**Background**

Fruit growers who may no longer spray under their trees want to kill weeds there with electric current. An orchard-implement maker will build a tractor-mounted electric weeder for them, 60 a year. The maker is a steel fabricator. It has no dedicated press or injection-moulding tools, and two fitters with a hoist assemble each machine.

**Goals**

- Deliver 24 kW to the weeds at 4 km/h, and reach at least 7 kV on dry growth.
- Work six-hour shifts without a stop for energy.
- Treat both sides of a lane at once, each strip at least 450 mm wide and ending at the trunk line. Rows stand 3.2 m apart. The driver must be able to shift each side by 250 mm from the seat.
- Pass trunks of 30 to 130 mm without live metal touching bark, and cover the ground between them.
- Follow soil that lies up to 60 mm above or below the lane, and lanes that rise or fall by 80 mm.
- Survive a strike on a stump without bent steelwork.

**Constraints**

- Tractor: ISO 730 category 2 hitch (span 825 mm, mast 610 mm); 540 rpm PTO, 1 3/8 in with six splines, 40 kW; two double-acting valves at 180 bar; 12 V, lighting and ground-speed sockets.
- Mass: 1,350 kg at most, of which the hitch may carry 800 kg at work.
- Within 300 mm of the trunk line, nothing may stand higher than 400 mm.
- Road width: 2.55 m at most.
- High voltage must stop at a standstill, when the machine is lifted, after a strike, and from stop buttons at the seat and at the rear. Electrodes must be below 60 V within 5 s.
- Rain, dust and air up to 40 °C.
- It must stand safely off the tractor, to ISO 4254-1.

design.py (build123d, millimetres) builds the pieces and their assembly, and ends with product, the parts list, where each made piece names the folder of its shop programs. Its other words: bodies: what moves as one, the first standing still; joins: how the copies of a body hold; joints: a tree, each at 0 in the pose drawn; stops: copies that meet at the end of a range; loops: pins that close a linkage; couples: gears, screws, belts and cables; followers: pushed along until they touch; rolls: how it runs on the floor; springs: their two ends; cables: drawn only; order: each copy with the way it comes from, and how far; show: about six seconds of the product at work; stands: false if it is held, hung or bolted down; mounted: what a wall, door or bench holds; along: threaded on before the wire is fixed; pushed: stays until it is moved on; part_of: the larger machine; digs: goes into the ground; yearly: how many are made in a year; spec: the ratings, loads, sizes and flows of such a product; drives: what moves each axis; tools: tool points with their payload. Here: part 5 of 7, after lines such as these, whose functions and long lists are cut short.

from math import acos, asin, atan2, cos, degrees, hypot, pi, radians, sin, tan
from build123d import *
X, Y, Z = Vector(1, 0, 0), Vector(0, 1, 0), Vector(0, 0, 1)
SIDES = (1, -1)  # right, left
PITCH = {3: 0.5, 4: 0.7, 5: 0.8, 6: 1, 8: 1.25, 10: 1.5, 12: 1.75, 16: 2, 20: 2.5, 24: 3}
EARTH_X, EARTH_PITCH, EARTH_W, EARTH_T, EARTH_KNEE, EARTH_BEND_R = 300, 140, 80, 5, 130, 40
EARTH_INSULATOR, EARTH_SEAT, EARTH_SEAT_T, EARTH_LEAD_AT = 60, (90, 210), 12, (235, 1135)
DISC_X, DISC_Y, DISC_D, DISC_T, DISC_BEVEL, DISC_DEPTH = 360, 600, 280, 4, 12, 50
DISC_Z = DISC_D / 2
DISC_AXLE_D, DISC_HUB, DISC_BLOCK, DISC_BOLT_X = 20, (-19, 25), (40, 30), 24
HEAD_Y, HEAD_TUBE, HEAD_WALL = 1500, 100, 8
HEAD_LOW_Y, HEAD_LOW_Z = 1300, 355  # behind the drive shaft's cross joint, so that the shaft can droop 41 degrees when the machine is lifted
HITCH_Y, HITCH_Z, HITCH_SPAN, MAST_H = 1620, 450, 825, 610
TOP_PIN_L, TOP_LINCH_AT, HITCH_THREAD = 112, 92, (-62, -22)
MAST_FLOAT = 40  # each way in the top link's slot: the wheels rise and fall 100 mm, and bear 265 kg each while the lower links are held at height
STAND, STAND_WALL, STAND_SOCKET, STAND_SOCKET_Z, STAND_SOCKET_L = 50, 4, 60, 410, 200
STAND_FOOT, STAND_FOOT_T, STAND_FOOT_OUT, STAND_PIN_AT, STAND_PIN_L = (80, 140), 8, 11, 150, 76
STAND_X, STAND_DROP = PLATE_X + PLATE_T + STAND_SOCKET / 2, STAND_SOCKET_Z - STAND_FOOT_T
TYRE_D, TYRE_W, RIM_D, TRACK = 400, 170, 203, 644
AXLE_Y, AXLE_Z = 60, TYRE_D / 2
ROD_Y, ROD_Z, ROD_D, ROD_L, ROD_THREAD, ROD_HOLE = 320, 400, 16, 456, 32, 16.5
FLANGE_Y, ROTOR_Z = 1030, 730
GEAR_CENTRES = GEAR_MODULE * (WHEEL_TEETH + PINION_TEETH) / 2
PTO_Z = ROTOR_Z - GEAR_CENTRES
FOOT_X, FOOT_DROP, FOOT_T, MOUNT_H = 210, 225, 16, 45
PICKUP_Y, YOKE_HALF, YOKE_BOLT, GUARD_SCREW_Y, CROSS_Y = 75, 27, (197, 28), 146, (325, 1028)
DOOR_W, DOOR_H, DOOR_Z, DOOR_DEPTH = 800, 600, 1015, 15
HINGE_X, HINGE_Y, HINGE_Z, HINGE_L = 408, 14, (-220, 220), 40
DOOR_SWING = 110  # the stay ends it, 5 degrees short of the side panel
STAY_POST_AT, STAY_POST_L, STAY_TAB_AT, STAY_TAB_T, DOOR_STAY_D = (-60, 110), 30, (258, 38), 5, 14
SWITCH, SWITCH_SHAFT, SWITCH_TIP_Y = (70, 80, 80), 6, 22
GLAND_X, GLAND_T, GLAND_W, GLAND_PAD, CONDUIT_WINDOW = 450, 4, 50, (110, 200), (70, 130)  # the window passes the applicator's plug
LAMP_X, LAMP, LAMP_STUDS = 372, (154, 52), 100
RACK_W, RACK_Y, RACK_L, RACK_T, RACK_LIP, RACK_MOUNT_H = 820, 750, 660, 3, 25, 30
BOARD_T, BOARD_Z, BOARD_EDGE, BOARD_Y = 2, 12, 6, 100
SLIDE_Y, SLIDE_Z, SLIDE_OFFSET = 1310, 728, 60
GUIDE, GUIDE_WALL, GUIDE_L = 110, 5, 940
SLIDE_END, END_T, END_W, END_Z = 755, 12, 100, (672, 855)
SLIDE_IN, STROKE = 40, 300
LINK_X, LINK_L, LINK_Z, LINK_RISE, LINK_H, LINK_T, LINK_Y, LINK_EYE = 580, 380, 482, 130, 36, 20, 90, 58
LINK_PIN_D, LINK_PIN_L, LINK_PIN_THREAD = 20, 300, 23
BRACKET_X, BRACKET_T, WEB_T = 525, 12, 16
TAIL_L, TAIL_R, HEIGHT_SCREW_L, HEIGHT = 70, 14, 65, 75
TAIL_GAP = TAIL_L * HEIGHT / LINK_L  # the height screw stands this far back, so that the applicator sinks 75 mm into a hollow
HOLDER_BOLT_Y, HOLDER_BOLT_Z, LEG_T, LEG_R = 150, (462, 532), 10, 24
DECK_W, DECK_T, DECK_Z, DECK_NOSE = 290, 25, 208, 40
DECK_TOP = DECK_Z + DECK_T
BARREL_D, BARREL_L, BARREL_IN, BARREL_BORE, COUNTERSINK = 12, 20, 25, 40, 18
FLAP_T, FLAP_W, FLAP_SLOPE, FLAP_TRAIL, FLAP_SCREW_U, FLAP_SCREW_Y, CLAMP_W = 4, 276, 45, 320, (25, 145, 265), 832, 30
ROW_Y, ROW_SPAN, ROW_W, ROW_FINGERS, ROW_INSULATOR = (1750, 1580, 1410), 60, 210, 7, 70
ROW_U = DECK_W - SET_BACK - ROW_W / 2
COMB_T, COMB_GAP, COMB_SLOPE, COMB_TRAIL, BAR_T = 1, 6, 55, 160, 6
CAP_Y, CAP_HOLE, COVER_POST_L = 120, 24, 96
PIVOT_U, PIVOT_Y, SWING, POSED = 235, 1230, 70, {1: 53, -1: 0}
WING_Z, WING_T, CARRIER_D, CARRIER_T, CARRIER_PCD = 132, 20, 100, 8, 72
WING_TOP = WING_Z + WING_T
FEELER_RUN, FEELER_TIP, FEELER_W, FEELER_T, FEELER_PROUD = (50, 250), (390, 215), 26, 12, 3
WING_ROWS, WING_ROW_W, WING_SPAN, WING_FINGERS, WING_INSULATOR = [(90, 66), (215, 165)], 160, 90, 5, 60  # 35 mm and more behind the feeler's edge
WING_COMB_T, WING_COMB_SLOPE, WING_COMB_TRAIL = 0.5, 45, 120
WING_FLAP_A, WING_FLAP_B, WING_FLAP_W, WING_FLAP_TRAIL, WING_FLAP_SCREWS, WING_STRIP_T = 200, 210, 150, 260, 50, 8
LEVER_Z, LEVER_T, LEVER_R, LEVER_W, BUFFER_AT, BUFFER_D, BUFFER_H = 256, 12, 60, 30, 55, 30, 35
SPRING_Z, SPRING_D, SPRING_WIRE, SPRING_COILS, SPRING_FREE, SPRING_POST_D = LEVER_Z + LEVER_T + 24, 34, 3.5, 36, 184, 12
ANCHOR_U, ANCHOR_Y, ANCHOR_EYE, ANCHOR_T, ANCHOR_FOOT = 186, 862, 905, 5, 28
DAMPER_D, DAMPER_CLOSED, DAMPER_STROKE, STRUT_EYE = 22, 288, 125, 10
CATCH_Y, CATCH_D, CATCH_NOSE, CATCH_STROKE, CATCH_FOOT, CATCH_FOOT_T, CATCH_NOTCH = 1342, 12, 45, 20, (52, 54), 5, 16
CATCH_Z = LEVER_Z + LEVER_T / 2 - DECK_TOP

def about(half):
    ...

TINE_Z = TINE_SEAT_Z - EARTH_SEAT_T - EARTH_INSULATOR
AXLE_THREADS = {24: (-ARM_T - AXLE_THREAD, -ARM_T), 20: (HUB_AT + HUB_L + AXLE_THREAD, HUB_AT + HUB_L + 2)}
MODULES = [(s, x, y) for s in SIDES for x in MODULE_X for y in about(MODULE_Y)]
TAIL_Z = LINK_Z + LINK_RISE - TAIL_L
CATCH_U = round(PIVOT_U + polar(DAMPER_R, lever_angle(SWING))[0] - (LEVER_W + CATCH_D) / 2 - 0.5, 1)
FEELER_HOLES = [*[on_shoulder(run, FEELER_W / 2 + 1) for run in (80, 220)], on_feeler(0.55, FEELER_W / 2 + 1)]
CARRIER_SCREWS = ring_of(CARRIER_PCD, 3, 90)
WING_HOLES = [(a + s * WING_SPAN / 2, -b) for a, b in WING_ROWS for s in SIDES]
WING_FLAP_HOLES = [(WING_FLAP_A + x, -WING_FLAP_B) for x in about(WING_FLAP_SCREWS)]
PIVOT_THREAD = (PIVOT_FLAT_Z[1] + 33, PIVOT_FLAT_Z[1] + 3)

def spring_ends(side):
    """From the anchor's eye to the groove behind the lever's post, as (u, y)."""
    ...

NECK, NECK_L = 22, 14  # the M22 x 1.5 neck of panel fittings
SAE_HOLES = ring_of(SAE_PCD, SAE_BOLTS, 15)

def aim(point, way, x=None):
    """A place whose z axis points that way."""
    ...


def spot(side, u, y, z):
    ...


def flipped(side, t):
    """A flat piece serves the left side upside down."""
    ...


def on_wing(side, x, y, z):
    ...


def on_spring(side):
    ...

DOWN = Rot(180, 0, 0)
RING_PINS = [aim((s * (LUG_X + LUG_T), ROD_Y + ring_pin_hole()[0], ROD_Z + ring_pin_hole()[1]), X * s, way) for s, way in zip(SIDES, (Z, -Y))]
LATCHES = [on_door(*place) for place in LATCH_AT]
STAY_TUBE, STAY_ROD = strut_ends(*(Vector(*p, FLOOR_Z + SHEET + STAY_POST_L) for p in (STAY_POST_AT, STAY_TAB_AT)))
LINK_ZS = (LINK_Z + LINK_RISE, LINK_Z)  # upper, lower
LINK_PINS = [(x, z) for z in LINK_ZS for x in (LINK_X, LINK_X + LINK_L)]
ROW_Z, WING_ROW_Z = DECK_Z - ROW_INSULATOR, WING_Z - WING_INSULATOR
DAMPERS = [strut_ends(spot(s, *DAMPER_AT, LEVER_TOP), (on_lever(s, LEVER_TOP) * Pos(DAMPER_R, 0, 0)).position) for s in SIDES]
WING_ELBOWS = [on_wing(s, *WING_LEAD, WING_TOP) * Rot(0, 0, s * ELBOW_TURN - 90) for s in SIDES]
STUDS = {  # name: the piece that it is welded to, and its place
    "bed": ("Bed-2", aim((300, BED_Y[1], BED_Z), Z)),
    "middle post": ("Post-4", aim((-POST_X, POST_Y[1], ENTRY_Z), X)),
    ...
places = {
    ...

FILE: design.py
    "Spring anchor": [Pos(spot(s, ANCHOR_U, ANCHOR_EYE, SPRING_Z)) for s in SIDES],
    "Anchor nut": [aim(spot(s, ANCHOR_U, y, SPRING_Z), way) for s in SIDES for y, way in ((ANCHOR_Y + ANCHOR_T, Y), (ANCHOR_Y, -Y))],
    "Right spring": [on_spring(1)],
    "Left spring": [on_spring(-1)],
    "Carrier": [on_wing(s, 0, 0, WING_TOP) for s in SIDES],
    "Wing": [on_wing(s, 0, 0, WING_Z) * flipped(s, WING_T) for s in SIDES],
    "Wing elbow": WING_ELBOWS,
    "Carrier screw": [on_wing(s, x, y, WING_Z) * DOWN for s in SIDES for x, y in CARRIER_SCREWS],
    "Feeler": [on_wing(s, 0, 0, WING_TOP) * flipped(s, FEELER_T) for s in SIDES],
    "Feeler screw": [on_wing(s, x, y, WING_TOP + FEELER_T) for s in SIDES for x, y in FEELER_HOLES],
    "Wing insulator": [on_wing(s, x, y, WING_ROW_Z) for s in SIDES for x, y in WING_HOLES],
    "Wing screw": [on_wing(s, x, y, WING_TOP) for s in SIDES for x, y in WING_HOLES],
    "Wing comb": [on_wing(s, a, -b, WING_ROW_Z) for s in SIDES for a, b in WING_ROWS],
    "Wing bar": [on_wing(s, a, -b, WING_ROW_Z - WING_COMB_T - BAR_T) for s in SIDES for a, b in WING_ROWS],
    "Wing bar screw": [on_wing(s, x, y, WING_ROW_Z - WING_COMB_T - BAR_T) * DOWN for s in SIDES for x, y in WING_HOLES],
    "Right wing flap": [on_wing(1, WING_FLAP_A, -WING_FLAP_B, WING_Z)],
    "Left wing flap": [on_wing(-1, WING_FLAP_A, -WING_FLAP_B, WING_Z)],
    "Wing strip": [on_wing(s, WING_FLAP_A, -WING_FLAP_B, WING_Z - FLAP_T - WING_STRIP_T) for s in SIDES],
    "Wing flap screw": [on_wing(s, x, y, WING_Z - FLAP_T - WING_STRIP_T) * DOWN for s in SIDES for x, y in WING_FLAP_HOLES],
}
for name, host in {"Wheel bearing outer": "Wheel bearing inner", "Pivot bearing outer": "Pivot bearing inner", "Hinge socket": "Hinge pin", "Filter mat": "Vent",
                   "Latch spindle": "Latch housing", "Latch cam": "Latch housing", "Isolator knob": "Isolator plate",
                   "Transformer coil": "Transformer core", "Terminal box": "Conduit elbow", "Tail lens": "Tail lamp",
                   "End plate": "Slide arm", "Plug hood": "Plug base"}.items():
    places[name] = places[host]  # these share their host's origin


def placed(name, piece):
    return [place * piece for place in places[name]]


# ---------------------------------------------------------------- pieces

S355, S235, DC01, DX51D, C45 = "structural steel S355", "mild steel S235", "steel DC01", "galvanised steel DX51D", "steel C45"
CRMO, AL5052, AL6061, AL6063 = "alloy steel 42CrMo4", "aluminium 5052-H32", "aluminium 6061-T6", "aluminium 6063-T6"
STAINLESS, SPRING, POM, EPDM = "stainless steel 304", "stainless spring steel 301", "acetal (POM)", "rubber EPDM"
LAMINATE = "phenolic laminate"
BLACK, SLATE, GREY, GREEN, DARK_GREEN = "#1b1f2a paint", "#343948 paint", "#d3d6e4 paint", "#2f7672 paint", "#1f4a44 paint"
ZINC, RUBBER, RED, PLASTIC, PALE, BOARD = "zinc steel", "black rubber", "#a84c55 rubber", "black plastic", "#d3d6e4 plastic", "green plastic"
WHEEL = "wheel 16 x 6.50-8, ribbed 6 PR tyre for 375 kg on a steel rim with hub"
ALTERNATOR = "alternator 35 kVA, 400 V three-phase, four poles, 1500 rpm, SAE 4, IP23, with 50 A breaker and type B residual-current trip"
GEARBOX = "PTO step-up gearbox 540 to 1500 rpm, 35 kW, SAE 4"
CARDAN = "guarded PTO drive shaft 1 3/8 in with slip and overrun clutch"
RAM = "hydraulic cylinder 40/25 x 300, 180 bar, with check valves, flow regulators 6 l/min out and 3.7 in, and relief valves set to 65 bar"
HUB_BEARING, SWING_BEARING = "sealed ball bearing 6205-2RS, 25 x 52 x 15", "sealed ball bearing 6005-2RS, 25 x 47 x 12"
VENT_UNIT, LATCH, HANDLE = "filter grille 204 x 204, the inlet with a fan 12 V 6 W", "quarter-turn latch M22 with sealed flange and spindle", "door-coupling isolator handle 66, red on yellow, with detent and door interlock"
DISCONNECTOR = "switch-disconnector 3-pole 400 V 63 A, with rail clip and extension shaft"
TRANSFORMER = "ferrite transformer 4.5 kVA, 16 A, 18 kHz, 280 V to 4 kV, 330 V at most, potted, with thermistor"
TOWER_UNIT, TAIL_LAMP = "LED signal tower 70, three tiers, 12 V 3 W", "LED rear lamp 154 x 52, 12 V 4 W"
PLUG = "heavy-duty connector 10 kV, four poles, earth and four pilot contacts, with surface housing"
DAMPER = "hydraulic damper 22/8 x 125 with eyes, 500 N s/m inward, free outward"
DOOR_STAY = "telescopic friction door stay 14, 80 N, with end stop"
COULTER = "earthing disc coulter 280 x 4, bare boron steel, bevelled, on a stub axle with sealed, conducting graphite-bronze bushes"
CATCH = "spring bolt 12 x 20 with long nose and hold-open detent, stainless"


def made(folder, material, finish, **more):
    return {"folder": folder, "material": material, "finish": finish, **more}


def bought(name, finish, material, grams, *threads):
    return {"bought": name, "finish": finish, "material": material, "grams": grams, **({"threads": list(threads)} if threads else {})}


def thread(outside, d, start, end, pitch=None):
    return {"male": outside, "d": d, "pitch": pitch or PITCH[d], "from": list(start), "to": list(end)}


def male(d, start, end, pitch=None):
    return thread(True, d, (0, 0, start), (0, 0, end), pitch)


def female(d, start, end, pitch=None):
    return thread(False, d, (0, 0, start), (0, 0, end), pitch)


# Screws in tapped holes and rivet nuts, and the axle nuts, are set with threadlocker.
pieces = {
    "Side plate": made("side_plate", S355, BLACK),
    "Rear wall": made("rear_wall", S355, BLACK),
    "Backbone": made("backbone", S355, BLACK),
    "Lug stay": made("lug_stay", S355, BLACK),
    "Bed": made("bed", S355, BLACK),
    "Rail": made("rail", S355, BLACK),
    "Post": made("post", S355, BLACK),
    "Front post": made("front_post", S355, BLACK),
    "Eaves rail": made("eaves_rail", S355, BLACK),
    "Lintel": made("lintel", S355, BLACK),
    "Shelf": made("shelf", S355, BLACK),
    "Bearer": made("bearer", S355, BLACK),
    "Gland post": made("gland_post", S355, BLACK),
    "Guide seat": made("guide_seat", S355, BLACK),
    "Lower head tube": made("lower_head_tube", S355, BLACK),
    "Upper head tube": made("upper_head_tube", S355, BLACK),
    "Hitch lug": made("hitch_lug", S355, BLACK),
    "Mast plate": made("mast_plate", S355, BLACK),
    "Brace": made("brace", S355, BLACK),
    "Hose holder": made("hose_holder", S355, BLACK),
    "Leg socket": made("leg_socket", S355, BLACK),
    "Carriage lug": made("carriage_lug", S355, BLACK),
    "Tine seat": made("tine_seat", S355, BLACK),
    "Earth stud": bought("earth point: weld stud M6 with lug and serrated nut", ZINC, "mild steel S235", 9),
    "Post rivet nut": bought("flush rivet nut M8", ZINC, "steel", 6, female(8, 0, 16)),
    "Front rivet nut": bought("flush rivet nut M8", ZINC, "steel", 6, female(8, 0, 16)),
    "Eaves rivet nut": bought("flush rivet nut M8", ZINC, "steel", 6, female(8, 0, 16)),
    "Rail rivet nut": bought("flush rivet nut M8", ZINC, "steel", 6, female(8, 0, 16)),
    "Apron rivet nut": bought("flush rivet nut M6", ZINC, "steel", 4, female(6, 0, 14)),
    "Wall grommet": bought("cable grommet 16", RUBBER, "rubber EPDM", 2),
    "Hitch pin": made("hitch_pin", C45, ZINC, threads=[male(24, *HITCH_THREAD)]),
    "Hitch nut": {"bought": "ISO7040 M24"},
    "Top pin": made("top_pin", C45, ZINC),
    "Linch pin": bought("linch pin 11 with spring clip, DIN 11023", ZINC, "steel", 45),
    "Top linch pin": bought("linch pin 11 with spring clip, DIN 11023", ZINC, "steel", 45),
    "Coupler": bought("hydraulic bulkhead coupler 1/2 in, ISO 7241-A", ZINC, "steel", 160, male(NECK, 0, -24, 1.5)),
    "Coupler nut": bought("panel nut M22 x 1.5", ZINC, "steel", 9, female(NECK, 0, 6, 1.5)),
    "Parking leg": made("parking_leg", S355, BLACK),
    "Leg foot": made("leg_foot", S355, BLACK),
    "Leg stop bolt": {"bought": "ISO4017 M8x65"},
    "Leg stop nut": {"bought": "ISO7040 M8"},
    "Leg pin": bought("ring-handle pin 16 x 76 with sprung detent ball", ZINC, "steel", 220),
    "Belly pan": made("belly_pan", S235, BLACK),
    "Pan screw": {"bought": "ISO7380 M8x12"},
    "Earthing tine": made("earthing_tine", "spring steel", BLACK),
    "Tine bolt": {"bought": "ISO4017 M12x20"},
    "Tine insulator": bought("epoxy stand-off insulator 70 x 60, M12, 7.2 kV, 10 kN", "#7a2f1e plastic", "bakelite", 340, female(12, 0, 18), female(12, EARTH_INSULATOR, EARTH_INSULATOR - 18)),
    "Insulator bolt": {"bought": "ISO4017 M12x25"},
    "Pan grommet": bought("cable grommet 14", RUBBER, "rubber EPDM", 1.5),
    "Tine lug": bought("angled crimp lug M6, tinned", "nickel", "copper", 5),
    "Tine lug screw": {"bought": "ISO4762 M6x16"},
    "Tine nut": {"bought": "ISO7040 M6"},
    "Disc axle": bought(COULTER, ZINC, "steel", 850, *[thread(False, 10, (DISC_BLOCK[1] / 2, 0, EARTH_X - DISC_X + z), (DISC_BLOCK[1] / 2 - 24, 0, EARTH_X - DISC_X + z)) for z in about(DISC_BOLT_X)]),
    "Earthing disc": bought(COULTER, "steel", "steel", 2350),
    "Disc bolt": {"bought": "ISO4017 M10x25"},
    "Reflector": bought("round reflector 85, red", "#6e141c plastic", "acrylic", 45),
    "Reflector screw": {"bought": "ISO7380 M6x16", "finish": ZINC},
    "Earth test screw": {"bought": "ISO4017 M8x12"},
    "Wheel arm": made("wheel_arm", S355, BLACK),
    "Carriage tube": made("carriage_tube", S355, BLACK),
    "Carriage plate": made("carriage_plate", S355, BLACK),
    "Carriage bolt": {"bought": "ISO4017 M10x20"},
    "Cross rod": made("cross_rod", C45, ZINC, threads=[male(ROD_D, s * ROD_L / 2, s * (ROD_L / 2 - ROD_THREAD)) for s in SIDES]),
    "Rod nut": {"bought": "ISO7040 M16"},
    "Ring pin": bought("ring-handle pin 16 x 65, cross drilled, 42CrMo4 quenched and tempered", ZINC, CRMO, 210),
    "Ring linch pin": bought("linch pin 6 with spring clip, DIN 11023", ZINC, "steel", 12),
    "Stub axle": made("stub_axle", CRMO, ZINC, threads=[male(d, *ends) for d, ends in AXLE_THREADS.items()]),
    "Axle washer": {"bought": "ISO7089 M24"},
    "Axle nut": {"bought": "ISO4032 M24"},
    "Rim": bought(WHEEL, "#b9bcc2 paint", "steel", 4200),
    "Tyre": bought(WHEEL, "#23252d rubber", "rubber", 4300),
    "Wheel bearing inner": bought(HUB_BEARING, "steel", "steel", 60),
    "Wheel bearing outer": bought(HUB_BEARING, "steel", "steel", 70),
    "Hub spacer": made("hub_spacer", S235, ZINC),
    "Wheel washer": bought("hardened support washer 20.5 x 33 x 3", ZINC, "steel", 12),
    "Wheel nut": {"bought": "ISO7040 M20"},
    "Generator mount": bought("anti-vibration mount 100 x 45, M16", RUBBER, "steel", 850, male(16, 0, -30), female(16, MOUNT_H, MOUNT_H - 22)),
    "Generator mount nut": {"bought": "ISO7040 M16"},
    "Generator bolt": {"bought": "ISO4017 M16x35"},
    "Alternator frame": bought(ALTERNATOR, "#1d2f55 paint", "cast iron", 58000),
    "Alternator stator": bought(ALTERNATOR, "blackened steel", "steel", 66000),
    "Alternator winding": bought(ALTERNATOR, "copper", "copper", 9000),
    "Alternator rotor": bought(ALTERNATOR, "steel", "steel", 47000),
    "Alternator bearing": bought(ALTERNATOR, "steel", "steel", 460),
    "Gearbox case": bought(GEARBOX, "#8a1c22 paint", "cast iron", 38000, *[thread(False, 10, (x, 0, z), (x, 20, z)) for x, z in SAE_HOLES], thread(False, 12, (176, PICKUP_Y, -GEAR_CENTRES), (162, PICKUP_Y, -GEAR_CENTRES), 1),
                           *[thread(False, 6, (s * 55, GUARD_SCREW_Y, -GEAR_CENTRES), (s * 43, GUARD_SCREW_Y, -GEAR_CENTRES)) for s in SIDES]),
    "Input wheel": bought(GEARBOX, "steel", "steel", 17000),
    "Pinion": bought(GEARBOX, "steel", "steel", 3600),
    "Gearbox bearing": bought(GEARBOX, "steel", "steel", 460),
    "Gearbox seal": bought(GEARBOX, RUBBER, "rubber NBR", 30),
    "Flange bolt": {"bought": "ISO4017 M10x35"},
    "Speed pickup": bought("inductive speed sensor M12, 12 V", "nickel", "brass", 40, male(12, 0, -21, 1)),
    "Drive shaft": bought(CARDAN, "blackened steel", "steel", 17000, thread(False, 10, (-1.5, *YOKE_BOLT), (-YOKE_HALF, *YOKE_BOLT))),
    "Shaft guard": bought(CARDAN, "#d9b515 plastic", "HDPE", 1750),
    "Guard bowl": bought("implement-side PTO guard bowl 214", "#d9b515 plastic", "HDPE", 450),
    "Yoke bolt": {"bought": "ISO4017 M10x55"},
    "Guard screw": {"bought": "ISO7380 M6x12"},
    "Guard plug": bought("blanking plug 32", RUBBER, "rubber EPDM", 15),
    "Cabinet shell": made("cabinet_shell", DC01, GREY),
    "Cabinet floor": made("cabinet_floor", DC01, GREY),
    "Cabinet roof": made("cabinet_roof", DC01, GREY),
    "Cabinet bolt": {"bought": "ISO4017 M10x12"},
    "Hinge pin": bought("weld-on lift-off hinge 80, pin half", GREY, "mild steel S235", 70),
    "Hinge socket": bought("weld-on lift-off hinge 80, socket half", GREY, "mild steel S235", 50),
    "Cable entry": bought("membrane cable entry plate 700 x 40", RUBBER, "rubber EPDM", 380),
    "Gear standoff": {"bought": "STANDOFF M6x20"},
    "Gear plate": made("gear_plate", DX51D, ZINC),
    "Gear plate screw": {"bought": "ISO7380 M6x12"},
    "DIN rail": bought("DIN rail 35 x 7.5 x 480", ZINC, "steel", 170),
    "Rail screw": {"bought": "ISO7380 M5x12"},
    "Rail nut": {"bought": "ISO7040 M5"},
    "Cable clamp": bought("rubber-lined cable clamp 19 on a hexagon post, M6", ZINC, "steel", 60, male(6, 0, -12)),
    "Clamp nut": {"bought": "ISO7040 M6"},
    "Busbar": bought("three-phase pin busbar 63 A, 24 poles", PALE, "PA6-GF30 V0", 190),
    "Breaker": bought("circuit breaker 3-pole C10, 400 V, with rail clip", PALE, "PA6-GF30 V0", 360),
    "Contactor": bought("safety contactor 3-pole 400 V 63 A, coil 12 V 8 W, with rail clip", "#55585e plastic", "PA6-GF30 V0", 1100),
    "Isolator switch": bought(DISCONNECTOR, "#55585e plastic", "PA6-GF30 V0", 380),
    "Isolator shaft": bought(DISCONNECTOR, ZINC, "steel", 95),
    "Safety relay": bought("safety relay, two channels, three safety outputs 6 A, 12 V, with rail clip", "#e0bc14 plastic", "PA6-GF30 V0", 200),
    "Earth monitor": bought("fault-voltage and earth-loop monitor, trips at 50 V, surge-protected probe input, 12 V, with rail clip", PALE, "PA6-GF30 V0", 300),
    "Speed monitor": bought("safety underspeed monitor, two contacts, 12 V, with rail clip", "#e0bc14 plastic", "PA6-GF30 V0", 180),
    "Terminal row": bought("fused terminal row 12 V 25 A, with rail clip", "#8b8e94 plastic", "PA6-GF30 V0", 300),
    "Module terminals": bought("terminal row for eight cables: 3 x 400 V each, bridged earth, 12 V, enable and CAN, with rail clip", "#8b8e94 plastic", "PA6-GF30 V0", 900),
    "Controller spacer": bought("hex spacer M3 x 12, male-female", "brass", "brass", 2, male(3, 0, -6), female(3, BOARD_Z, BOARD_Z - 7.5)),
    "Controller board": made("controller_board", "FR4", BOARD),
    "Controller screw": {"bought": "ISO4762 M3x8"},
    "Door": made("door", DC01, GREY),
    "Stay tab": made("stay_tab", S235, GREY),
    "Stay post": bought("hex spacer M6 x 30, 13 across flats, male-female", ZINC, "steel", 33, male(6, 0, -12), female(6, STAY_POST_L, STAY_POST_L - 15)),
    "Stay tube": bought(DOOR_STAY, ZINC, "steel", 150),
    "Stay rod": bought(DOOR_STAY, ZINC, "steel", 130, female(6, STRUT_EYE / 2 - 0.1, 0.1 - STRUT_EYE / 2)),
    "Stay post screw": bought("shoulder screw ISO 7379 8 x 10, M6", "blackened steel", "steel", 11, male(6, 0, -9.5)),
    "Stay tab screw": bought("shoulder screw 8 x 6, M6", "blackened steel", "steel", 9, male(6, 0, -9.5)),
    "Door gasket": bought("self-adhesive foam gasket 17 x 20", RUBBER, "foam", 120),
    "Lead clamp": bought("rubber-lined cable clamp 8 on a hexagon post, tapped M6", ZINC, "steel", 48, female(6, 1, 16)),
    "Clamp stud": bought("weld stud M6 x 12", ZINC, "mild steel S235", 3, male(6, 1, 12)),
    "Vent": bought(VENT_UNIT, PALE, "ASA", 330),
    "Filter mat": bought(VENT_UNIT, "#2c2c30 plastic", "foam", 15),
    "Vent fan": bought(VENT_UNIT, PLASTIC, "PBT-GF30", 260),
    "Latch housing": bought(LATCH, PALE, "zinc", 50, male(NECK, 0, -16, 1.5)),
    "Latch spindle": bought(LATCH, "#77797d paint", "zinc", 18, female(5, -21.5, -9.5)),
    "Latch cam": bought("latch cam 34", ZINC, "steel", 22),
    "Latch screw": bought("hexagon screw M5 x 12 with captive washer 15", ZINC, "steel", 5, male(5, 0, -10.5)),
    "Door lamp": bought("LED dome lamp 62, white, 12 V 1 W", "white plastic", "PC", 70, male(NECK, 0, -NECK_L, 1.5)),
    "Door nut": bought("panel nut M22 x 1.5", ZINC, "steel", 9, female(NECK, 0, 6, 1.5)),
    "Isolator plate": bought(HANDLE, "#e6b422 plastic", "PA6-GF30 V0", 45, male(NECK, 0, -NECK_L, 1.5)),
    "Isolator knob": bought(HANDLE, "#9c1f2a plastic", "PA6-GF30 V0", 35),
    "Rack tray": made("rack_tray", DX51D, ZINC),
    "Rack lid": made("rack_lid", DX51D, ZINC),
    "Plenum seal": bought("self-adhesive soft foam strip 30 x 65", RUBBER, "foam", 200),
    "Edge guard": bought("edge protector strip for 3 mm sheet, 580 long", RUBBER, "rubber EPDM", 16),
    "Rack mount": bought("anti-vibration mount 40 x 30, M8", RUBBER, "steel", 95, male(8, 0, -18), female(8, RACK_MOUNT_H, RACK_MOUNT_H - 10)),
    "Rack screw": {"bought": "ISO4017 M8x12"},
    "Rack nut": {"bought": "ISO7040 M8"},
    "Heat sink": made("heat_sink", AL6063, "aluminium"),
    "Module foot screw": {"bought": "ISO4762 M6x16"},
    "Module head screw": {"bought": "ISO4762 M6x16"},
    "IGBT": bought("IGBT 900 V 28 A with freewheel diode, TO-247, on an insulating pad", PLASTIC, "copper", 6),
    "IGBT screw": {"bought": "ISO4762 M3x12"},
    "Board spacer": bought("hex spacer M3 x 12, male-female", "brass", "brass", 2, male(3, 0, -6), female(3, BOARD_Z, BOARD_Z - 7.5)),
    "Power board": made("power_board", "FR4", BOARD),
    "Gate board": made("gate_board", "FR4", BOARD),
    "Board screw": {"bought": "ISO4762 M3x8"},
    "Rectifier": bought("three-phase bridge rectifier 1600 V 35 A", PLASTIC, "aluminium", 20),
    "Rectifier screw": {"bought": "ISO4762 M5x20"},
    "Choke": bought("toroid choke 100 uH 20 A", "copper", "copper", 750),
    "Choke screw": {"bought": "ISO4762 M5x45"},
    "Transformer core": bought(TRANSFORMER, "#34363a paint", "ceramic", 1500),
    "Transformer coil": bought(TRANSFORMER, "#c98a2b plastic", "copper", 1400),
    "Doubler": bought("potted voltage doubler 10 kV 0.6 A, 2 x 47 nF, with 20 Mohm bleed resistor and two 100 Mohm sense resistors", "#7a2f1e plastic", "bakelite", 950),
    "Coil screw": {"bought": "ISO4762 M5x16"},
    "Module case": made("module_case", AL5052, "aluminium"),
    "Case foot": made("case_foot", AL5052, "aluminium"),
    "Case head": made("case_head", AL5052, "aluminium"),
    "Case seal": bought("self-adhesive closed-cell foam strip 6 x 3", RUBBER, "foam", 4),
    "Fin duct": made("fin_duct", AL5052, "aluminium"),
    "Module socket": bought("sealed hybrid socket with keyed plug, 400 V 16 A, 12 V, enable and CAN, M22", PLASTIC, "PA6-GF30 V0", 80, male(NECK, 0, -NECK_L, 1.5)),
    "Output socket": bought("sealed two-pole socket with keyed plug, 10 kV, M22", "#d8621c plastic", "PA6-GF30 V0", 80, male(NECK, 0, -NECK_L, 1.5)),
    "Module nut": bought("panel nut M22 x 1.5", ZINC, "steel", 9, female(NECK, 0, 6, 1.5)),
    "Case screw": {"bought": "ISO4762 M4x12"},
    "Right panel": made("right_panel", DC01, SLATE),
    "Left panel": made("left_panel", DC01, SLATE),
    "Panel screw": {"bought": "ISO7380 M8x16"},
    "Stop button": bought("emergency stop button, two contacts on a plug, M22", "#c01c20 plastic", "PA6-GF30 V0", 70, male(NECK, 0, -NECK_L, 1.5)),
    "Stop nut": bought("panel nut M22 x 1.5", ZINC, "steel", 9, female(NECK, 0, 6, 1.5)),
    "Conduit elbow": bought("conduit elbow M40", PLASTIC, "PA6", 90, male(40, 0, -13, 1.5)),
    "Terminal box": bought("high-voltage terminal box 10 kV, M40", "#8b8e94 plastic", "PC V0", 420, female(40, -GLAND_T, -GLAND_T - 12, 1.5)),
    "Apron": made("apron", DC01, SLATE),
    "Apron screw": {"bought": "ISO7380 M6x12"},
    "Apron screen": bought("stainless insect mesh 824 x 64 with two eyelets", "blackened steel", "stainless steel 304", 140),
    "Screen screw": {"bought": "ISO7380 M6x12", "finish": ZINC},
    "Screen nut": {"bought": "ISO7040 M6"},
    "Front wall": made("front_wall", DC01, SLATE),
    "Front screw": {"bought": "ISO7380 M8x16"},
    "Harness socket": bought("eight-pin socket with keyed plug, 12 V 25 A, M22", PLASTIC, "PA6-GF30", 80, male(NECK, 0, -NECK_L, 1.5)),
    "Socket nut": bought("panel nut M22 x 1.5", ZINC, "steel", 9, female(NECK, 0, 6, 1.5)),
    "Cab box": bought("control box with two-channel emergency stop, reset button, magnet foot and 5 m lead", "#e0bc14 plastic", "PC", 650),
    "Hood": made("hood", DC01, SLATE),
    "Hood screw": {"bought": "ISO7380 M8x16"},
    "Fan collar": made("fan_collar", S235, SLATE),
    "Fan flange": made("fan_flange", S235, SLATE),
    "Roof fan": bought("axial fan 200 x 60, 12 V 22 W, IP68, with sealed plug", PLASTIC, "aluminium", 1300),
    "Fan screw": {"bought": "ISO4762 M5x70"},
    "Cowl": made("cowl", DC01, SLATE),
    "Cowl frame": made("cowl_frame", S235, SLATE),
    "Side filter": bought("filter mat G3 on self-adhesive hook tape, 456 x 210", "#2c2c30 plastic", "foam", 90),
    "End filter": bought("filter mat G3 on self-adhesive hook tape, cut to size", "#2c2c30 plastic", "foam", 50),
    "Cowl end": made("cowl_end", DC01, SLATE),
    "Cowl front": made("cowl_front", DC01, SLATE),
    "Cowl socket": bought("eight-pin socket with keyed plug, 12 V 25 A, M22", PLASTIC, "PA6-GF30", 80, male(NECK, 0, -NECK_L, 1.5)),
    "Cowl socket nut": bought("panel nut M22 x 1.5", ZINC, "steel", 9, female(NECK, 0, 6, 1.5)),
    "Cowl screw": {"bought": "ISO7380 M6x10", "finish": ZINC},
    "Cowl rivet nut": bought("flush rivet nut M8", ZINC, "steel", 6, female(8, 0, 16)),
    "Cowl centre screw": bought("flanged button-head screw ISO 7380-2 M8 x 16", ZINC, "steel", 10, male(8, 0, -16)),
    "Cowl bolt": {"bought": "ISO7380 M8x16"},
    "Cowl nut": bought("flush rivet nut M8, closed end", ZINC, "steel", 10, female(8, 0, 18)),
    "Tower base": bought(TOWER_UNIT, PLASTIC, "PC", 160, male(NECK, 0, -NECK_L, 1.5)),
    "Tower nut": bought("panel nut M22 x 1.5", ZINC, "steel", 9, female(NECK, 0, 6, 1.5)),
    "Yellow tier": bought(TOWER_UNIT, "#e3d92c plastic", "PC", 80),
    "Green tier": bought(TOWER_UNIT, "#1fae6e plastic", "PC", 80),
    "Red tier": bought(TOWER_UNIT, "#c8242c plastic", "PC", 80),
    "Rear beam": made("rear_beam", S235, BLACK),
    "Beam bolt": {"bought": "ISO4017 M8x20"},
    "Lead guard": made("lead_guard", S235, BLACK),
    "Lead guard screw": {"bought": "ISO4762 M6x10", "finish": ZINC},
    "Tail lamp": bought(TAIL_LAMP, PLASTIC, "ABS", 130, *[thread(True, 5, (s * LAMP_STUDS / 2, 0, 0), (s * LAMP_STUDS / 2, 0, -12)) for s in SIDES]),
    "Tail lens": bought(TAIL_LAMP, "#c9c0c2 plastic", "PC", 30),
    "Lamp nut": {"bought": "ISO7040 M5"},
    "Guide": made("guide", S355, GREEN),
    "Guide foot": made("guide_foot", S355, GREEN),
    "Guide bolt": {"bought": "ISO4017 M12x25"},
    "Slide pad": made("slide_pad", POM, "white plastic"),
    "Pad shim": made("pad_shim", DX51D, ZINC),
    "Side shim": made("side_shim", DX51D, ZINC),
    "Pad keeper": made("pad_keeper", S235, GREEN),
    "Keeper screw": {"bought": "ISO7380 M6x8"},
    "Pad screw": bought("flanged button-head screw ISO 7380-2 M6 x 16", ZINC, "steel", 5, male(6, 0, -16)),
    "Base lug": made("base_lug", S355, GREEN),
    "Rod lug": made("rod_lug", S355, GREEN),
    "Cylinder barrel": bought(RAM, GREEN, "steel", 4200),
    "Cylinder rod": bought(RAM, "chrome", "steel", 2100),
    "Cylinder shim": bought("shim ring DIN 988 20 x 28 x 1", ZINC, "steel", 2.4),
    "Cylinder bolt": bought("hexagon bolt ISO 4014 M20 x 80, 8.8", ZINC, "steel", 270, male(20, -46, -80)),
    "Cylinder nut": {"bought": "ISO7040 M20"},
    "Slide arm": made("slide_arm", S355, GREEN),
    "End plate": made("end_plate", S355, GREEN),
    "Hanger": made("hanger", S355, GREEN),
    "Bracket cheek": made("bracket_cheek", S355, GREEN),
    "Bracket web": made("bracket_web", S355, GREEN),
    "Height screw": {"bought": "ISO4017 M16x65"},
    "Height nut": {"bought": "ISO4035 M16"},
    "Link bar": made("link_bar", S355, BLACK),
    "Link sleeve": made("link_sleeve", S355, BLACK),
    "Link tail": made("link_tail", S355, BLACK),
    "Link bush": bought("flanged plain bearing 20 x 23 x 21.5", "#3a3a3a plastic", "PA6", 4),
    "Link pin": made("link_pin", C45, ZINC, threads=[male(16, s * LINK_PIN_L / 2, s * (LINK_PIN_L / 2 - LINK_PIN_THREAD)) for s in SIDES]),
    "Link washer": {"bought": "ISO7089 M16"},
    "Link nut": {"bought": "ISO7040 M16"},
    "Holder cheek": made("holder_cheek", S355, DARK_GREEN),
    "Holder web": made("holder_web", S355, DARK_GREEN),
    "Right holder leg": made("right_holder_leg", S355, DARK_GREEN),
    "Left holder leg": made("left_holder_leg", S355, DARK_GREEN),
    "Holder sleeve": made("holder_sleeve", S355, ZINC),
    "Holder washer": bought("heavy washer DIN 7349, 13 x 30 x 6", ZINC, "steel", 27),
    "Holder bolt": {"bought": "ISO4017 M12x45"},
    "Holder nut": {"bought": "ISO7040 M12"},
    "Shear bolt": bought("shear bolt: hexagon screw ISO 4018 M5 x 30, class 4.6", ZINC, "steel", 5, male(5, 0, -30)),
    "Shear nut": {"bought": "ISO7040 M5"},
    "Break sensor": bought("inductive safety sensor M12, range 4 mm, two channels, 12 V", "nickel", "brass", 35, male(12, 0, 1 - LEG_T, 1)),
    "Deck": made("deck", LAMINATE, "#b4b7ba plastic"),
    "Right spar": made("right_spar", AL6063, "aluminium"),
    "Left spar": made("left_spar", AL6063, "aluminium"),
    "Spar plug": bought("ribbed tube plug 100 x 100", "#aeb0ba plastic", "LDPE", 55),
    "Spar sleeve": made("spar_sleeve", S235, ZINC),
    "Rivet nut": bought("flush rivet nut M8", ZINC, "steel", 6, female(8, 0, 16)),
    "Plug rivet nut": bought("flush rivet nut M6", ZINC, "steel", 4, female(6, 0, 14)),
    "Lead bushing": bought("cable grommet 14 x 33", RUBBER, "silicone", 2.5),
    "Deck elbow": bought("conduit elbow M16, long thread, with strain relief, for corrugated conduit 13", PLASTIC, "PA6", 22, male(16, 0, -32, 1.5)),
    "Spar grommet": bought("cable grommet 25", RUBBER, "silicone", 2),
    "Spar bolt": {"bought": "ISO4017 M12x150"},
    "Holder leg bolt": {"bought": "ISO4017 M12x160"},
    "Spar washer": {"bought": "ISO7089 M12"},
    "Spar nut": {"bought": "ISO7040 M12"},
    "Nut cap": bought("insulating nut cap M12 with flange, 12 kV", "#8b8e94 plastic", "PVC", 22),
    "Side wall": made("side_wall", "HDPE", "#b9bec2 plastic"),
    "Wall strip": made("wall_strip", STAINLESS, "stainless steel"),
    "Wall clip": made("wall_clip", STAINLESS, "stainless steel"),
    "Wall screw": {"bought": "ISO4017 M8x20"},
    "Runner": made("runner", "HDPE", "#b9bec2 plastic"),
    "Runner screw": bought("flanged button-head screw ISO 7380-2 M8 x 60", ZINC, "steel", 26, male(8, 0, -60)),
    "Runner nut": bought("barrel nut M8, 12 x 20", ZINC, "steel", 13, female(8, BARREL_D / 2, -BARREL_D / 2)),
    "Runner rib": made("runner_rib", LAMINATE, "#b4b7ba plastic"),
    "Rib screw": bought("flanged button-head screw ISO 7380-2 M8 x 60", ZINC, "steel", 26, male(8, 0, -60)),
    "Rib nut": bought("barrel nut M8, 12 x 20", ZINC, "steel", 13, female(8, BARREL_D / 2, -BARREL_D / 2)),
    "Tie screw": {"bought": "ISO10642 M8x60"},
    "Tie nut": bought("barrel nut M8, 12 x 20", ZINC, "steel", 13, female(8, BARREL_D / 2, -BARREL_D / 2)),
    "Plug base": bought(PLUG, "#9aa4b8 paint", "aluminium", 900),
    "Plug hood": bought(PLUG, "#9aa4b8 paint", "aluminium", 520),
    "Plug screw": {"bought": "ISO4762 M6x16"},
    "Flap": made("flap", EPDM, RED),
    "Flap strip": made("flap_strip", STAINLESS, "stainless steel"),
    "Flap screw": {"bought": "ISO7380 M8x25"},
    "Row insulator": bought("epoxy stand-off insulator 70, M8, 7.2 kV", "#7a2f1e plastic", "bakelite", 150, female(8, 0, 18), female(8, ROW_INSULATOR, ROW_INSULATOR - 18)),
    "Deck screw": bought("flanged button-head screw ISO 7380-2 M8 x 40", ZINC, "steel", 19, male(8, 0, -40)),
    "Row comb": made("row_comb", SPRING, "stainless steel"),
    "Row bar": made("row_bar", STAINLESS, "stainless steel"),
    "Row screw": {"bought": "ISO7380 M8x20"},
    "Cable lug": bought("angled crimp lug M6, tinned", "nickel", "copper", 5),
    "Lug screw": {"bought": "ISO4762 M6x10"},
    "Cover post": bought("hex spacer M6 x 96, male-female", ZINC, "steel", 62, male(6, 0, -14), female(6, COVER_POST_L, COVER_POST_L - 15)),
    "Applicator cover": made("applicator_cover", "ABS", "#101014 plastic"),
    "Cover screw": bought("flanged button-head screw ISO 7380-2 M6 x 12", "blackened steel", "steel", 4.5, male(6, 0, -12)),
    "Cover cap": bought("inspection plug 24", "#d8cf9a plastic", "LDPE", 8),
    "Catch housing": bought(CATCH, "stainless steel", STAINLESS, 340),
    "Catch bolt": bought(CATCH, "stainless steel", STAINLESS, 195),
    "Catch screw": {"bought": "ISO4762 M6x25"},
    "Pivot housing": made("pivot_housing", AL6061, "aluminium"),
    "Housing screw": {"bought": "ISO4762 M6x30"},
    "Bond screw": bought("earthing screw M6 x 45, socket head, serrated underneath", ZINC, "steel", 12, male(6, 0, -45)),
    "Bond lug": bought("crimp lug M6, tinned", "nickel", "copper", 5),
    "Bond nut": {"bought": "ISO7040 M6"},
    "Pivot bearing inner": bought(SWING_BEARING, "steel", "steel", 35),
    "Pivot bearing outer": bought(SWING_BEARING, "steel", "steel", 45),
    "Pivot shaft": made("pivot_shaft", S355, ZINC, threads=[male(16, *PIVOT_THREAD)]),

    "Pivot spacer": made("pivot_spacer", S235, ZINC),
    "Spring lever": made("spring_lever", S355, ZINC),
    "Pivot washer": bought("heavy washer DIN 7349, 17 x 40 x 6", ZINC, "steel", 48),
    "Pivot nut": {"bought": "ISO7040 M16"},
    "Spring post": bought("spring post 12 x 45, M8", ZINC, "steel", 46, male(8, 0, -LEVER_T)),
    "Buffer": bought("stop pin 30 x 35 with polyurethane sleeve, M12 x 45", RUBBER, "steel", 145, male(12, -DECK_T, -DECK_T - 20)),
    "Buffer washer": bought("large washer ISO 7093, 13 x 37 x 3", ZINC, "steel", 22),
    "Buffer nut": {"bought": "ISO7040 M12"},
    "Damper post": made("damper_post", S235, ZINC),
    "Damper post screw": bought("flanged button-head screw ISO 7380-2 M6 x 35", ZINC, "steel", 9, male(6, 0, -35)),
    "Damper tube": bought(DAMPER, "blackened steel", "steel", 190),
    "Damper rod": bought(DAMPER, "chrome", "steel", 135),
    "Damper screw": bought("shoulder screw ISO 7379 8 x 10, M6", "blackened steel", "steel", 11, male(6, 0, -9.5)),
    "Anchor bracket": made("anchor_bracket", S235, ZINC),
    "Anchor screw": {"bought": "ISO7380 M8x25"},
    "Spring anchor": bought("spring anchor screw M8 x 58", ZINC, "steel", 35, thread(True, 8, (0, -18, 0), (0, -72, 0))),
    "Anchor nut": {"bought": "ISO4032 M8"},
    "Right spring": made("right_spring", "spring steel", ZINC),
    "Left spring": made("left_spring", "spring steel", ZINC),
    "Carrier": made("carrier", S355, ZINC),
    "Wing": made("wing", LAMINATE, "#2a2a2c plastic"),
    "Wing elbow": bought("conduit elbow M16 with strain relief, for corrugated conduit 13", PLASTIC, "PA6", 20, male(16, 0, -WING_T, 1.5)),
    "Carrier screw": bought("flanged button-head screw ISO 7380-2 M8 x 30", ZINC, "steel", 15, male(8, 0, -30)),
    "Feeler": made("feeler", "HDPE", "#8c7d22 plastic"),
    "Feeler screw": bought("flanged button-head screw ISO 7380-2 M6 x 30", ZINC, "steel", 8, male(6, 0, -30)),
    "Wing insulator": bought("epoxy stand-off insulator 60, M8, 7.2 kV", "#7a2f1e plastic", "bakelite", 130, female(8, 0, 18), female(8, WING_INSULATOR, WING_INSULATOR - 18)),
    "Wing screw": bought("flanged button-head screw ISO 7380-2 M8 x 35", ZINC, "steel", 17, male(8, 0, -35)),
    "Wing comb": made("wing_comb", SPRING, "stainless steel"),
    "Wing bar": made("wing_bar", STAINLESS, "stainless steel"),
    "Wing bar screw": {"bought": "ISO7380 M8x20"},
    "Right wing flap": made("right_wing_flap", EPDM, RED),
    "Left wing flap": made("left_wing_flap", EPDM, RED),
    "Wing strip": made("wing_strip", STAINLESS, "stainless steel"),
    "Wing flap screw": {"bought": "ISO7380 M8x30"},
}


# ---------------------------------------------------------------- bodies, joins and joints

def every(*names):
    return [f"{name}-{k + 1}" for name in names for k in range(len(places[name]))]


def share(k, parts, *names):
    """The k-th of so many equal shares of each piece's copies."""
    return [copy for name in names for n in [len(places[name]) // parts] for copy in every(name)[k * n:(k + 1) * n]]


def of(side, *names):
    return share(SIDES.index(side), 2, *names)


def one(side, name, k=0):
    return of(side, name)[k]


def pinned(side, end, *names):
    """What sits on the two inner (0) or the two outer (1) pins of a side's links."""
    return [copy for k in (end, end + 2) for copy in share(4 * SIDES.index(side) + k, 8, *names)]


def handed(side, name):
    return f"{HAND[side].title()} {name}-1"


def studs(*names):
    return [f"Earth stud-{list(STUDS).index(name) + 1}" for name in names]


def joined(how, first, second):
    """Each copy of the first list with its like in the second, or with the only one there."""
    return [[a, b, how] for a, b in zip(first, second * (len(first) // len(second)))]


def all_joined(how, first, second):
    return [[a, b, how] for a in first for b in second]


HAND = {1: "right", -1: "left"}
RELAYS = ("Earth monitor", "Safety relay", "Speed monitor", "Terminal row")
(WALL_STUD, *DOOR_STUDS), (WALL_CLAMP, *DOOR_CLAMPS) = every("Clamp stud"), every("Lead clamp")
TILT = round(degrees(asin(HEIGHT / LINK_L)), 1)
STOP_EDGE = (SLIDE_END - LINK_X, END_Z[0] - LINK_ZS[0])  # the end plate's lower edge, which the upper link floats up to
FLOAT = round(degrees(atan2(STOP_EDGE[1], STOP_EDGE[0]) - asin(LINK_H / 2 / hypot(*STOP_EDGE))), 1)
SCREW_TURN = round(TAIL_GAP / PITCH[16] * 360)
TINE_SINK = round(degrees(asin(DISC_DEPTH / (HEAD_LOW_Y - EARTH_KNEE - DISC_Y))), 1)
bodies = {
    "frame": [],
    "pto": every("Input wheel", "Drive shaft", "Yoke bolt"),
    "rotor": every("Alternator rotor", "Pinion"),
    "door": every("Door", "Stay tab", "Door gasket", "Hinge socket", "Vent", "Filter mat", "Vent fan", "Latch housing", "Door lamp", "Door nut", "Isolator plate")
    + studs("door") + DOOR_STUDS + DOOR_CLAMPS,
    "stay": every("Stay tube"),
    "stay rod": every("Stay rod", "Stay tab screw"),
    "isolator": every("Isolator knob"),
    "isolator shaft": every("Isolator shaft"),
    "top pin": every("Top pin", "Top linch pin"),
    "upper latch": share(0, 2, "Latch spindle", "Latch cam", "Latch screw"),
    "lower latch": share(1, 2, "Latch spindle", "Latch cam", "Latch screw"),
}
joins = [  # welds are MAG fillets; cabinet, module cases and wall clips are TIG welded
    *all_joined("weld", every("Side plate"), every("Rear wall", "Backbone", "Bed", "Lower head tube", "Upper head tube")),
    *joined("weld", every("Rail"), every("Side plate")), *joined("weld", every("Guide seat"), every("Side plate")), *joined("weld", every("Lug stay"), every("Carriage lug")[:2]),
    *joined("weld", every("Backbone", "Carriage lug", "Lug stay", "Shelf"), every("Rear wall")), *joined("weld", every("Rail"), every("Shelf")),
    *joined("weld", every("Eaves rail"), every("Lintel")), *joined("weld", every("Tine seat"), every("Lower head tube")), *all_joined("weld", every("Hitch lug"), every("Lower head tube", "Upper head tube")),
    *joined("weld", every("Mast plate", "Brace", "Hose holder"), every("Upper head tube")), *joined("weld", every("Brace"), every("Mast plate")),
    *joined("weld", every("Wheel arm"), every("Carriage tube")), *all_joined("weld", every("Guide"), every("Guide foot")),
    *joined("weld", every("Cabinet floor", "Cabinet roof", "Hinge pin"), every("Cabinet shell")), *joined("weld", every("Hinge socket", "Stay tab"), every("Door")),
    *joined("weld", every("Cowl frame"), every("Cowl")), *joined("weld", every("Carrier"), every("Pivot shaft")),
    *[[*studs(name), host, "weld"] for name, (host, _) in STUDS.items()],
    *joined("crimp", every("Cowl rivet nut"), every("Cowl frame")), *joined("crimp", every("Cowl nut"), every("Hood")),
    *joined("weld", every("Fan collar"), every("Hood")), *joined("weld", every("Fan flange"), every("Fan collar")),
    *joined("press", every("Gear standoff"), every("Cabinet shell")),  # they clinch themselves into the sheet
    *joined("press", every("Cable entry", "Wall grommet", "Guard plug"), every("Cabinet shell", "Rear wall", "Guard bowl")),
    *joined("press", every("Edge guard"), every("Rack tray")), *joined("glue", every("Plenum seal"), every("Rack lid")),
    *joined("weld", every("Case foot", "Case head"), every("Module case")), *joined("glue", every("Case seal"), every("Heat sink")),
    *joined("glue", every("Side filter"), every("Cowl")), *joined("glue", every("End filter"), ["Cowl frame-1"]),
    *joined("magnet", every("Cab box"), every("Front wall")),
    *all_joined("clamp", every("Busbar"), every("Breaker")),  # by their terminal screws
    *joined("glue", every("Door gasket"), every("Door")), *joined("weld", DOOR_STUDS, every("Door")), [WALL_STUD, "Cabinet shell-1", "weld"], *joined("snap", every("Vent"), every("Door")),
    *joined("clamp", every("Breaker"), ["DIN rail-1"]), *joined("clamp", every("Contactor", "Isolator switch", *RELAYS), ["DIN rail-2"]), *joined("clamp", every("Module terminals"), ["DIN rail-3"]),
    *joined("clamp", every("Linch pin", "Top linch pin", "Ring linch pin"), every("Hitch pin", "Top pin", "Ring pin")), *joined("press", every("Pan grommet"), every("Belly pan")),
    ["Pinion-1", "Alternator rotor-1", "press"],  # a close sliding fit, driven by the key 10 x 8
    ["Drive shaft-1", "Input wheel-1", "clamp"],
    *joined("snap", every("Cover cap"), every("Applicator cover")),
    *[join for k in range(len(MODULES)) for join in joined("solder", share(k, len(MODULES), "IGBT"), share(k, len(MODULES), "Power board"))],
]
joints = [
    {"name": "pto", "type": "hinge", "on": "frame", "moves": "pto", "at": [0, FLANGE_Y, PTO_Z], "axis": Y},
    {"name": "rotor", "type": "hinge", "on": "frame", "moves": "rotor", "at": [0, FLANGE_Y, ROTOR_Z], "axis": Y},
    {"name": "door", "type": "hinge", "on": "frame", "moves": "door", "at": [HINGE_X, HINGE_Y, DOOR_Z], "axis": Z, "range": [0, DOOR_SWING],
     "after": {"isolator": 90, "upper latch": 90, "lower latch": 90}},
    {"name": "stay", "type": "hinge", "on": "frame", "moves": "stay", "at": STAY_TUBE.position, "axis": Z},
    {"name": "stay rod", "type": "slide", "on": "stay", "moves": "stay rod", "at": STAY_TUBE.position, "axis": Plane(STAY_TUBE).x_dir, "holds_by": every("Stay rod", "Stay tube")},
    {"name": "isolator", "type": "hinge", "on": "door", "moves": "isolator", "at": places["Isolator knob"][0].position, "axis": -Y, "range": [0, 90], "holds_by": every("Isolator knob", "Isolator plate")},
    {"name": "isolator shaft", "type": "hinge", "on": "frame", "moves": "isolator shaft", "at": places["Isolator shaft"][0].position - Y * SWITCH[2], "axis": -Y},
    *[{"name": name, "type": "hinge", "on": "door", "moves": name, "at": LATCHES[k].position, "axis": -Y, "range": [0, 90], "holds_by": share(k, 2, "Latch spindle", "Latch housing")}
      for k, name in enumerate(("upper latch", "lower latch"))],
    {"name": "top pin", "type": "turn-slide", "on": "frame", "moves": "top pin", "at": [0, HITCH_Y, HITCH_Z + MAST_H], "axis": Y, "about": X, "range": [-MAST_FLOAT, MAST_FLOAT], "holds_by": "load"},
]
stops = [{"joint": "door", "at": DOOR_SWING, "between": every("Stay rod", "Stay tube")}]
stops += [{"joint": "top pin.slide", "at": at, "between": ["Top pin-1", "Mast plate-1"]} for at in about(MAST_FLOAT)]
loops = [{"between": ["stay rod", "door"], "at": STAY_ROD.position + Z * 8, "axis": Z}]
springs, drives, tools = [], [], []
for s, hand in HAND.items():
    bars, sleeves, bushes, lugs, lug_screws = (of(s, name) for name in ("Link bar", "Link sleeve", "Link bush", "Cable lug", "Lug screw"))
    bodies |= {
        f"{hand} wheel": of(s, "Rim", "Tyre", "Wheel bearing outer"),
        f"{hand} tine": of(s, "Disc axle", "Disc bolt"),
        f"{hand} disc": of(s, "Earthing disc"),
        f"{hand} slide": [*of(s, "Slide arm", "End plate", "Hanger", "Bracket cheek", "Bracket web", "Rod lug", "Cylinder rod", "Height nut"),
                          one(s, "Cylinder bolt", 1), one(s, "Cylinder nut", 1), *of(s, "Cylinder shim")[2:], *pinned(s, 0, "Link pin", "Link washer", "Link nut")],
        f"{hand} height screw": of(s, "Height screw"),
        f"{hand} upper link": [*bars[:2], *sleeves[:2], *bushes[:4], *of(s, "Link tail")],
        f"{hand} lower link": [*bars[2:], *sleeves[2:], *bushes[4:]],
        f"{hand} applicator": [*pinned(s, 1, "Link pin", "Link washer", "Link nut"), *lugs[:3], *lug_screws[:3], handed(s, "spar"), handed(s, "spring"), handed(s, "holder leg"), *of(
            s, "Holder cheek", "Holder web", "Holder sleeve", "Holder washer", "Holder bolt", "Holder nut", "Shear bolt", "Shear nut", "Break sensor",
            "Deck", "Spar plug", "Spar sleeve", "Rivet nut", "Plug rivet nut", "Lead bushing", "Spar bolt", "Spar washer", "Spar nut", "Side wall", "Wall strip",
            "Wall screw", "Plug base", "Plug hood", "Plug screw", "Flap", "Flap strip", "Flap screw", "Row insulator", "Deck screw", "Row comb", "Row bar", "Row screw", "Cover post",
            "Applicator cover", "Cover screw", "Cover cap", "Pivot housing", "Housing screw", "Pivot bearing outer", "Buffer", "Anchor bracket", "Anchor screw",
            "Spring anchor", "Anchor nut", "Holder leg bolt", "Nut cap", "Spar grommet", "Wall clip", "Runner", "Runner screw", "Buffer washer", "Buffer nut",
            "Runner nut", "Runner rib", "Rib screw", "Rib nut", "Tie screw", "Tie nut", "Catch housing", "Catch screw", "Deck elbow", "Bond screw", "Bond lug", "Bond nut",
            "Damper post", "Damper post screw"), one(s, "Damper screw")],
        f"{hand} swing": [handed(s, "wing flap"), *lugs[3:], *lug_screws[3:], *of(
            s, "Pivot shaft", "Pivot bearing inner", "Pivot spacer", "Spring lever", "Pivot nut", "Spring post", "Carrier", "Wing", "Carrier screw", "Feeler", "Feeler screw",
            "Wing insulator", "Wing screw", "Wing comb", "Wing bar", "Wing bar screw", "Wing strip", "Wing flap screw", "Pivot washer", "Wing elbow"), one(s, "Damper screw", 1)],
        f"{hand} catch": of(s, "Catch bolt"),
        f"{hand} damper": of(s, "Damper tube"),
        f"{hand} damper rod": of(s, "Damper rod"),
        f"{hand} leg": of(s, "Parking leg", "Leg foot", "Leg stop bolt", "Leg stop nut"),
        f"{hand} leg pin": of(s, "Leg pin"),
        f"{hand} ring pin": of(s, "Ring pin", "Ring linch pin"),
    }
    joins += [
        *all_joined("weld", of(s, "Post", "Front post", "Gland post"), of(s, "Rail", "Eaves rail")), *joined("weld", [one(s, "Post", 1), one(s, "Front post")], of(s, "Bearer")),
        *joined("weld", of(s, "Base lug"), of(s, "Guide")), *joined("weld", of(s, "Leg socket", "Leg foot"), of(s, "Side plate", "Parking leg")),
        *joined("weld", of(s, "End plate", "Hanger", "Rod lug"), of(s, "Slide arm")), *joined("weld", of(s, "Bracket cheek", "Bracket web"), of(s, "Hanger")),
        *joined("weld", of(s, "Bracket cheek"), of(s, "Bracket web")), *joined("weld", of(s, "Holder cheek"), of(s, "Holder web")),
        *all_joined("weld", bars[:2], sleeves[:2]), *all_joined("weld", bars[2:], sleeves[2:]), [one(s, "Link tail"), sleeves[0], "weld"],
        *[[bush, sleeves[k // 2], "press"] for k, bush in enumerate(bushes)],
        *joined("press", of(s, "Spar plug"), [handed(s, "spar")]),
        *[[nut, of(s, "Post", "Front post")[k // 2], "crimp"] for k, nut in enumerate(of(s, "Post rivet nut"))], *joined("crimp", of(s, "Front rivet nut"), of(s, "Front post")),
        *joined("crimp", of(s, "Eaves rivet nut", "Apron rivet nut"), of(s, "Eaves rail")), *joined("crimp", of(s, "Rail rivet nut"), of(s, "Rail")),
        *joined("crimp", of(s, "Rivet nut", "Plug rivet nut"), [handed(s, "spar")]), *joined("press", of(s, "Lead bushing"), of(s, "Deck")),
        *joined("press", of(s, "Spar grommet"), [handed(s, "spar")]), *joined("glue", of(s, "Nut cap"), of(s, "Deck")), *joined("weld", of(s, "Wall clip"), of(s, "Wall strip")),
        *joined("press", of(s, "Wheel bearing outer"), of(s, "Rim")), *joined("press", of(s, "Pivot bearing outer"), of(s, "Pivot housing")),
    ]
    pins = [[s * x, SLIDE_Y, z] for x, z in LINK_PINS]
    tube, rod = (end.position for end in DAMPERS[SIDES.index(s)])
    stand = [s * STAND_X, HEAD_Y, STAND_SOCKET_Z + STAND_PIN_AT]
    joints += [
        {"name": f"{hand} wheel", "type": "hinge", "on": "frame", "moves": f"{hand} wheel", "at": [s * TRACK / 2, AXLE_Y, AXLE_Z], "axis": -X},
        {"name": f"{hand} tine", "type": "hinge", "on": "frame", "moves": f"{hand} tine", "at": [s * EARTH_X, HEAD_LOW_Y - EARTH_KNEE, TINE_Z - EARTH_T / 2], "axis": X,
         "range": [0, TINE_SINK], "flexes": one(s, "Earthing tine")},
        {"name": f"{hand} disc", "type": "hinge", "on": f"{hand} tine", "moves": f"{hand} disc", "at": [s * DISC_X, DISC_Y, DISC_Z], "axis": -X},
        {"name": f"{hand} slide", "type": "slide", "on": "frame", "moves": f"{hand} slide", "at": [s * GUIDE_L / 2, SLIDE_Y + s * SLIDE_OFFSET, SLIDE_Z], "axis": X * s, "range": [-SLIDE_IN, STROKE - SLIDE_IN]},
        # It sets how far the applicator can sink, from 75 mm down to 75 mm up; nothing stops it there, and its lock nut is slackened first
        {"name": f"{hand} height screw", "type": "screw", "on": f"{hand} slide", "moves": f"{hand} height screw", "at": [s * BRACKET_X, SLIDE_Y, TAIL_Z], "axis": X * s,
         "pitch": PITCH[16], "range": [0, 2 * SCREW_TURN], "after": {f"{hand} height": TILT}},
        {"name": f"{hand} height", "type": "hinge", "on": f"{hand} slide", "moves": f"{hand} upper link", "at": pins[0], "axis": -Y * s, "range": [-TILT, FLOAT], "holds_by": "load"},
        {"name": f"{hand} lower link", "type": "hinge", "on": f"{hand} slide", "moves": f"{hand} lower link", "at": pins[2], "axis": -Y * s},
        {"name": f"{hand} holder", "type": "hinge", "on": f"{hand} upper link", "moves": f"{hand} applicator", "at": pins[1], "axis": Y * s},
        {"name": f"{hand} swing", "type": "hinge", "on": f"{hand} applicator", "moves": f"{hand} swing", "at": spot(s, PIVOT_U, PIVOT_Y, DECK_TOP), "axis": -Z * s,
         "range": [-POSED[s], SWING - POSED[s]], **({"holds_by": "load"} if POSED[s] else {})},
        {"name": f"{hand} catch", "type": "slide", "on": f"{hand} applicator", "moves": f"{hand} catch", "at": spot(s, CATCH_U, CATCH_Y, DECK_TOP + CATCH_Z), "axis": -Y, "range": [0, CATCH_STROKE],
         "after": {f"{hand} swing": SWING - POSED[s]}, "holds_by": of(s, "Catch bolt", "Catch housing")},
        {"name": f"{hand} damper", "type": "hinge", "on": f"{hand} applicator", "moves": f"{hand} damper", "at": tube, "axis": Z},
        {"name": f"{hand} damper rod", "type": "slide", "on": f"{hand} damper", "moves": f"{hand} damper rod", "at": tube, "axis": (rod - tube).normalized()},
        {"name": f"{hand} ring pin", "type": "hinge", "on": "frame", "moves": f"{hand} ring pin", "at": RING_PINS[SIDES.index(s)].position, "axis": X},
        {"name": f"{hand} leg pin", "type": "slide", "on": "frame", "moves": f"{hand} leg pin", "at": stand, "axis": Y, "range": [0, STAND_PIN_L + 4], "comes_out": True},
        {"name": f"{hand} leg", "type": "slide", "on": "frame", "moves": f"{hand} leg", "at": stand, "axis": -Z, "range": [0, STAND_DROP],
         "after": {f"{hand} leg pin": STAND_PIN_L + 4}, "holds_by": of(s, "Leg pin", "Parking leg")},
    ]
    loops.append({"between": [f"{hand} lower link", f"{hand} applicator"], "at": pins[3], "axis": Y})
    # The spring gives 8 to 13 N m; the damper lets the section back in 0.5 s, and it meets its buffer with 0.5 J
    loops.append({"between": [f"{hand} damper rod", f"{hand} swing"], "at": rod, "axis": Z})
    stops += [{"joint": f"{hand} height", "at": -TILT, "between": of(s, "Link tail", "Height screw")}, {"joint": f"{hand} height", "at": FLOAT, "between": [bars[0], one(s, "End plate")]}]
    stops += [{"joint": f"{hand} slide", "at": at, "between": of(s, "Cylinder rod", "Cylinder barrel")} for at in (-SLIDE_IN, STROKE - SLIDE_IN)]
    stops += [{"joint": f"{hand} swing", "at": at - POSED[s], "between": [one(s, "Spring lever"), one(s, "Buffer", k)]} for k, at in enumerate((0, SWING))]
    stops += [{"joint": f"{hand} catch", "at": at, "between": of(s, "Catch bolt", "Catch housing")} for at in (0, CATCH_STROKE)]
    stops += [{"joint": f"{hand} leg", "at": at, "between": of(s, name, "Leg socket")} for at, name in ((0, "Leg foot"), (STAND_DROP, "Leg stop bolt"))]
    eye, post = (spot(s, p.X, p.Y, SPRING_Z) for p in spring_ends(s))
    springs.append({"copy": handed(s, "spring"), "from": [f"{hand} applicator", eye], "to": [f"{hand} swing", post]})
    # The check valves hold the setting. The relief valves open at 65 bar, 5 kN on the rod side and 8.2 kN on the full face; the holder leg bears 10 kN
    drives.append({"joint": f"{hand} slide", "by": of(s, "Cylinder barrel", "Cylinder rod"), "rated": 4900, "peak": 8100, "speed": 80, "brake": True})
    tools.append({"on": one(s, "Row comb", 1), "at": spot(s, ROW_U, ROW_Y[1] - 140, 0), "payload_kg": 0})


# ---------------------------------------------------------------- order of assembly

def put(copies, way=None, travel=60):
    return {"put": list(copies), **({"from": way, "travel": travel} if way else {})}


def singly(copies, way, travel=60):
    return [put([copy], way, travel) for copy in copies]
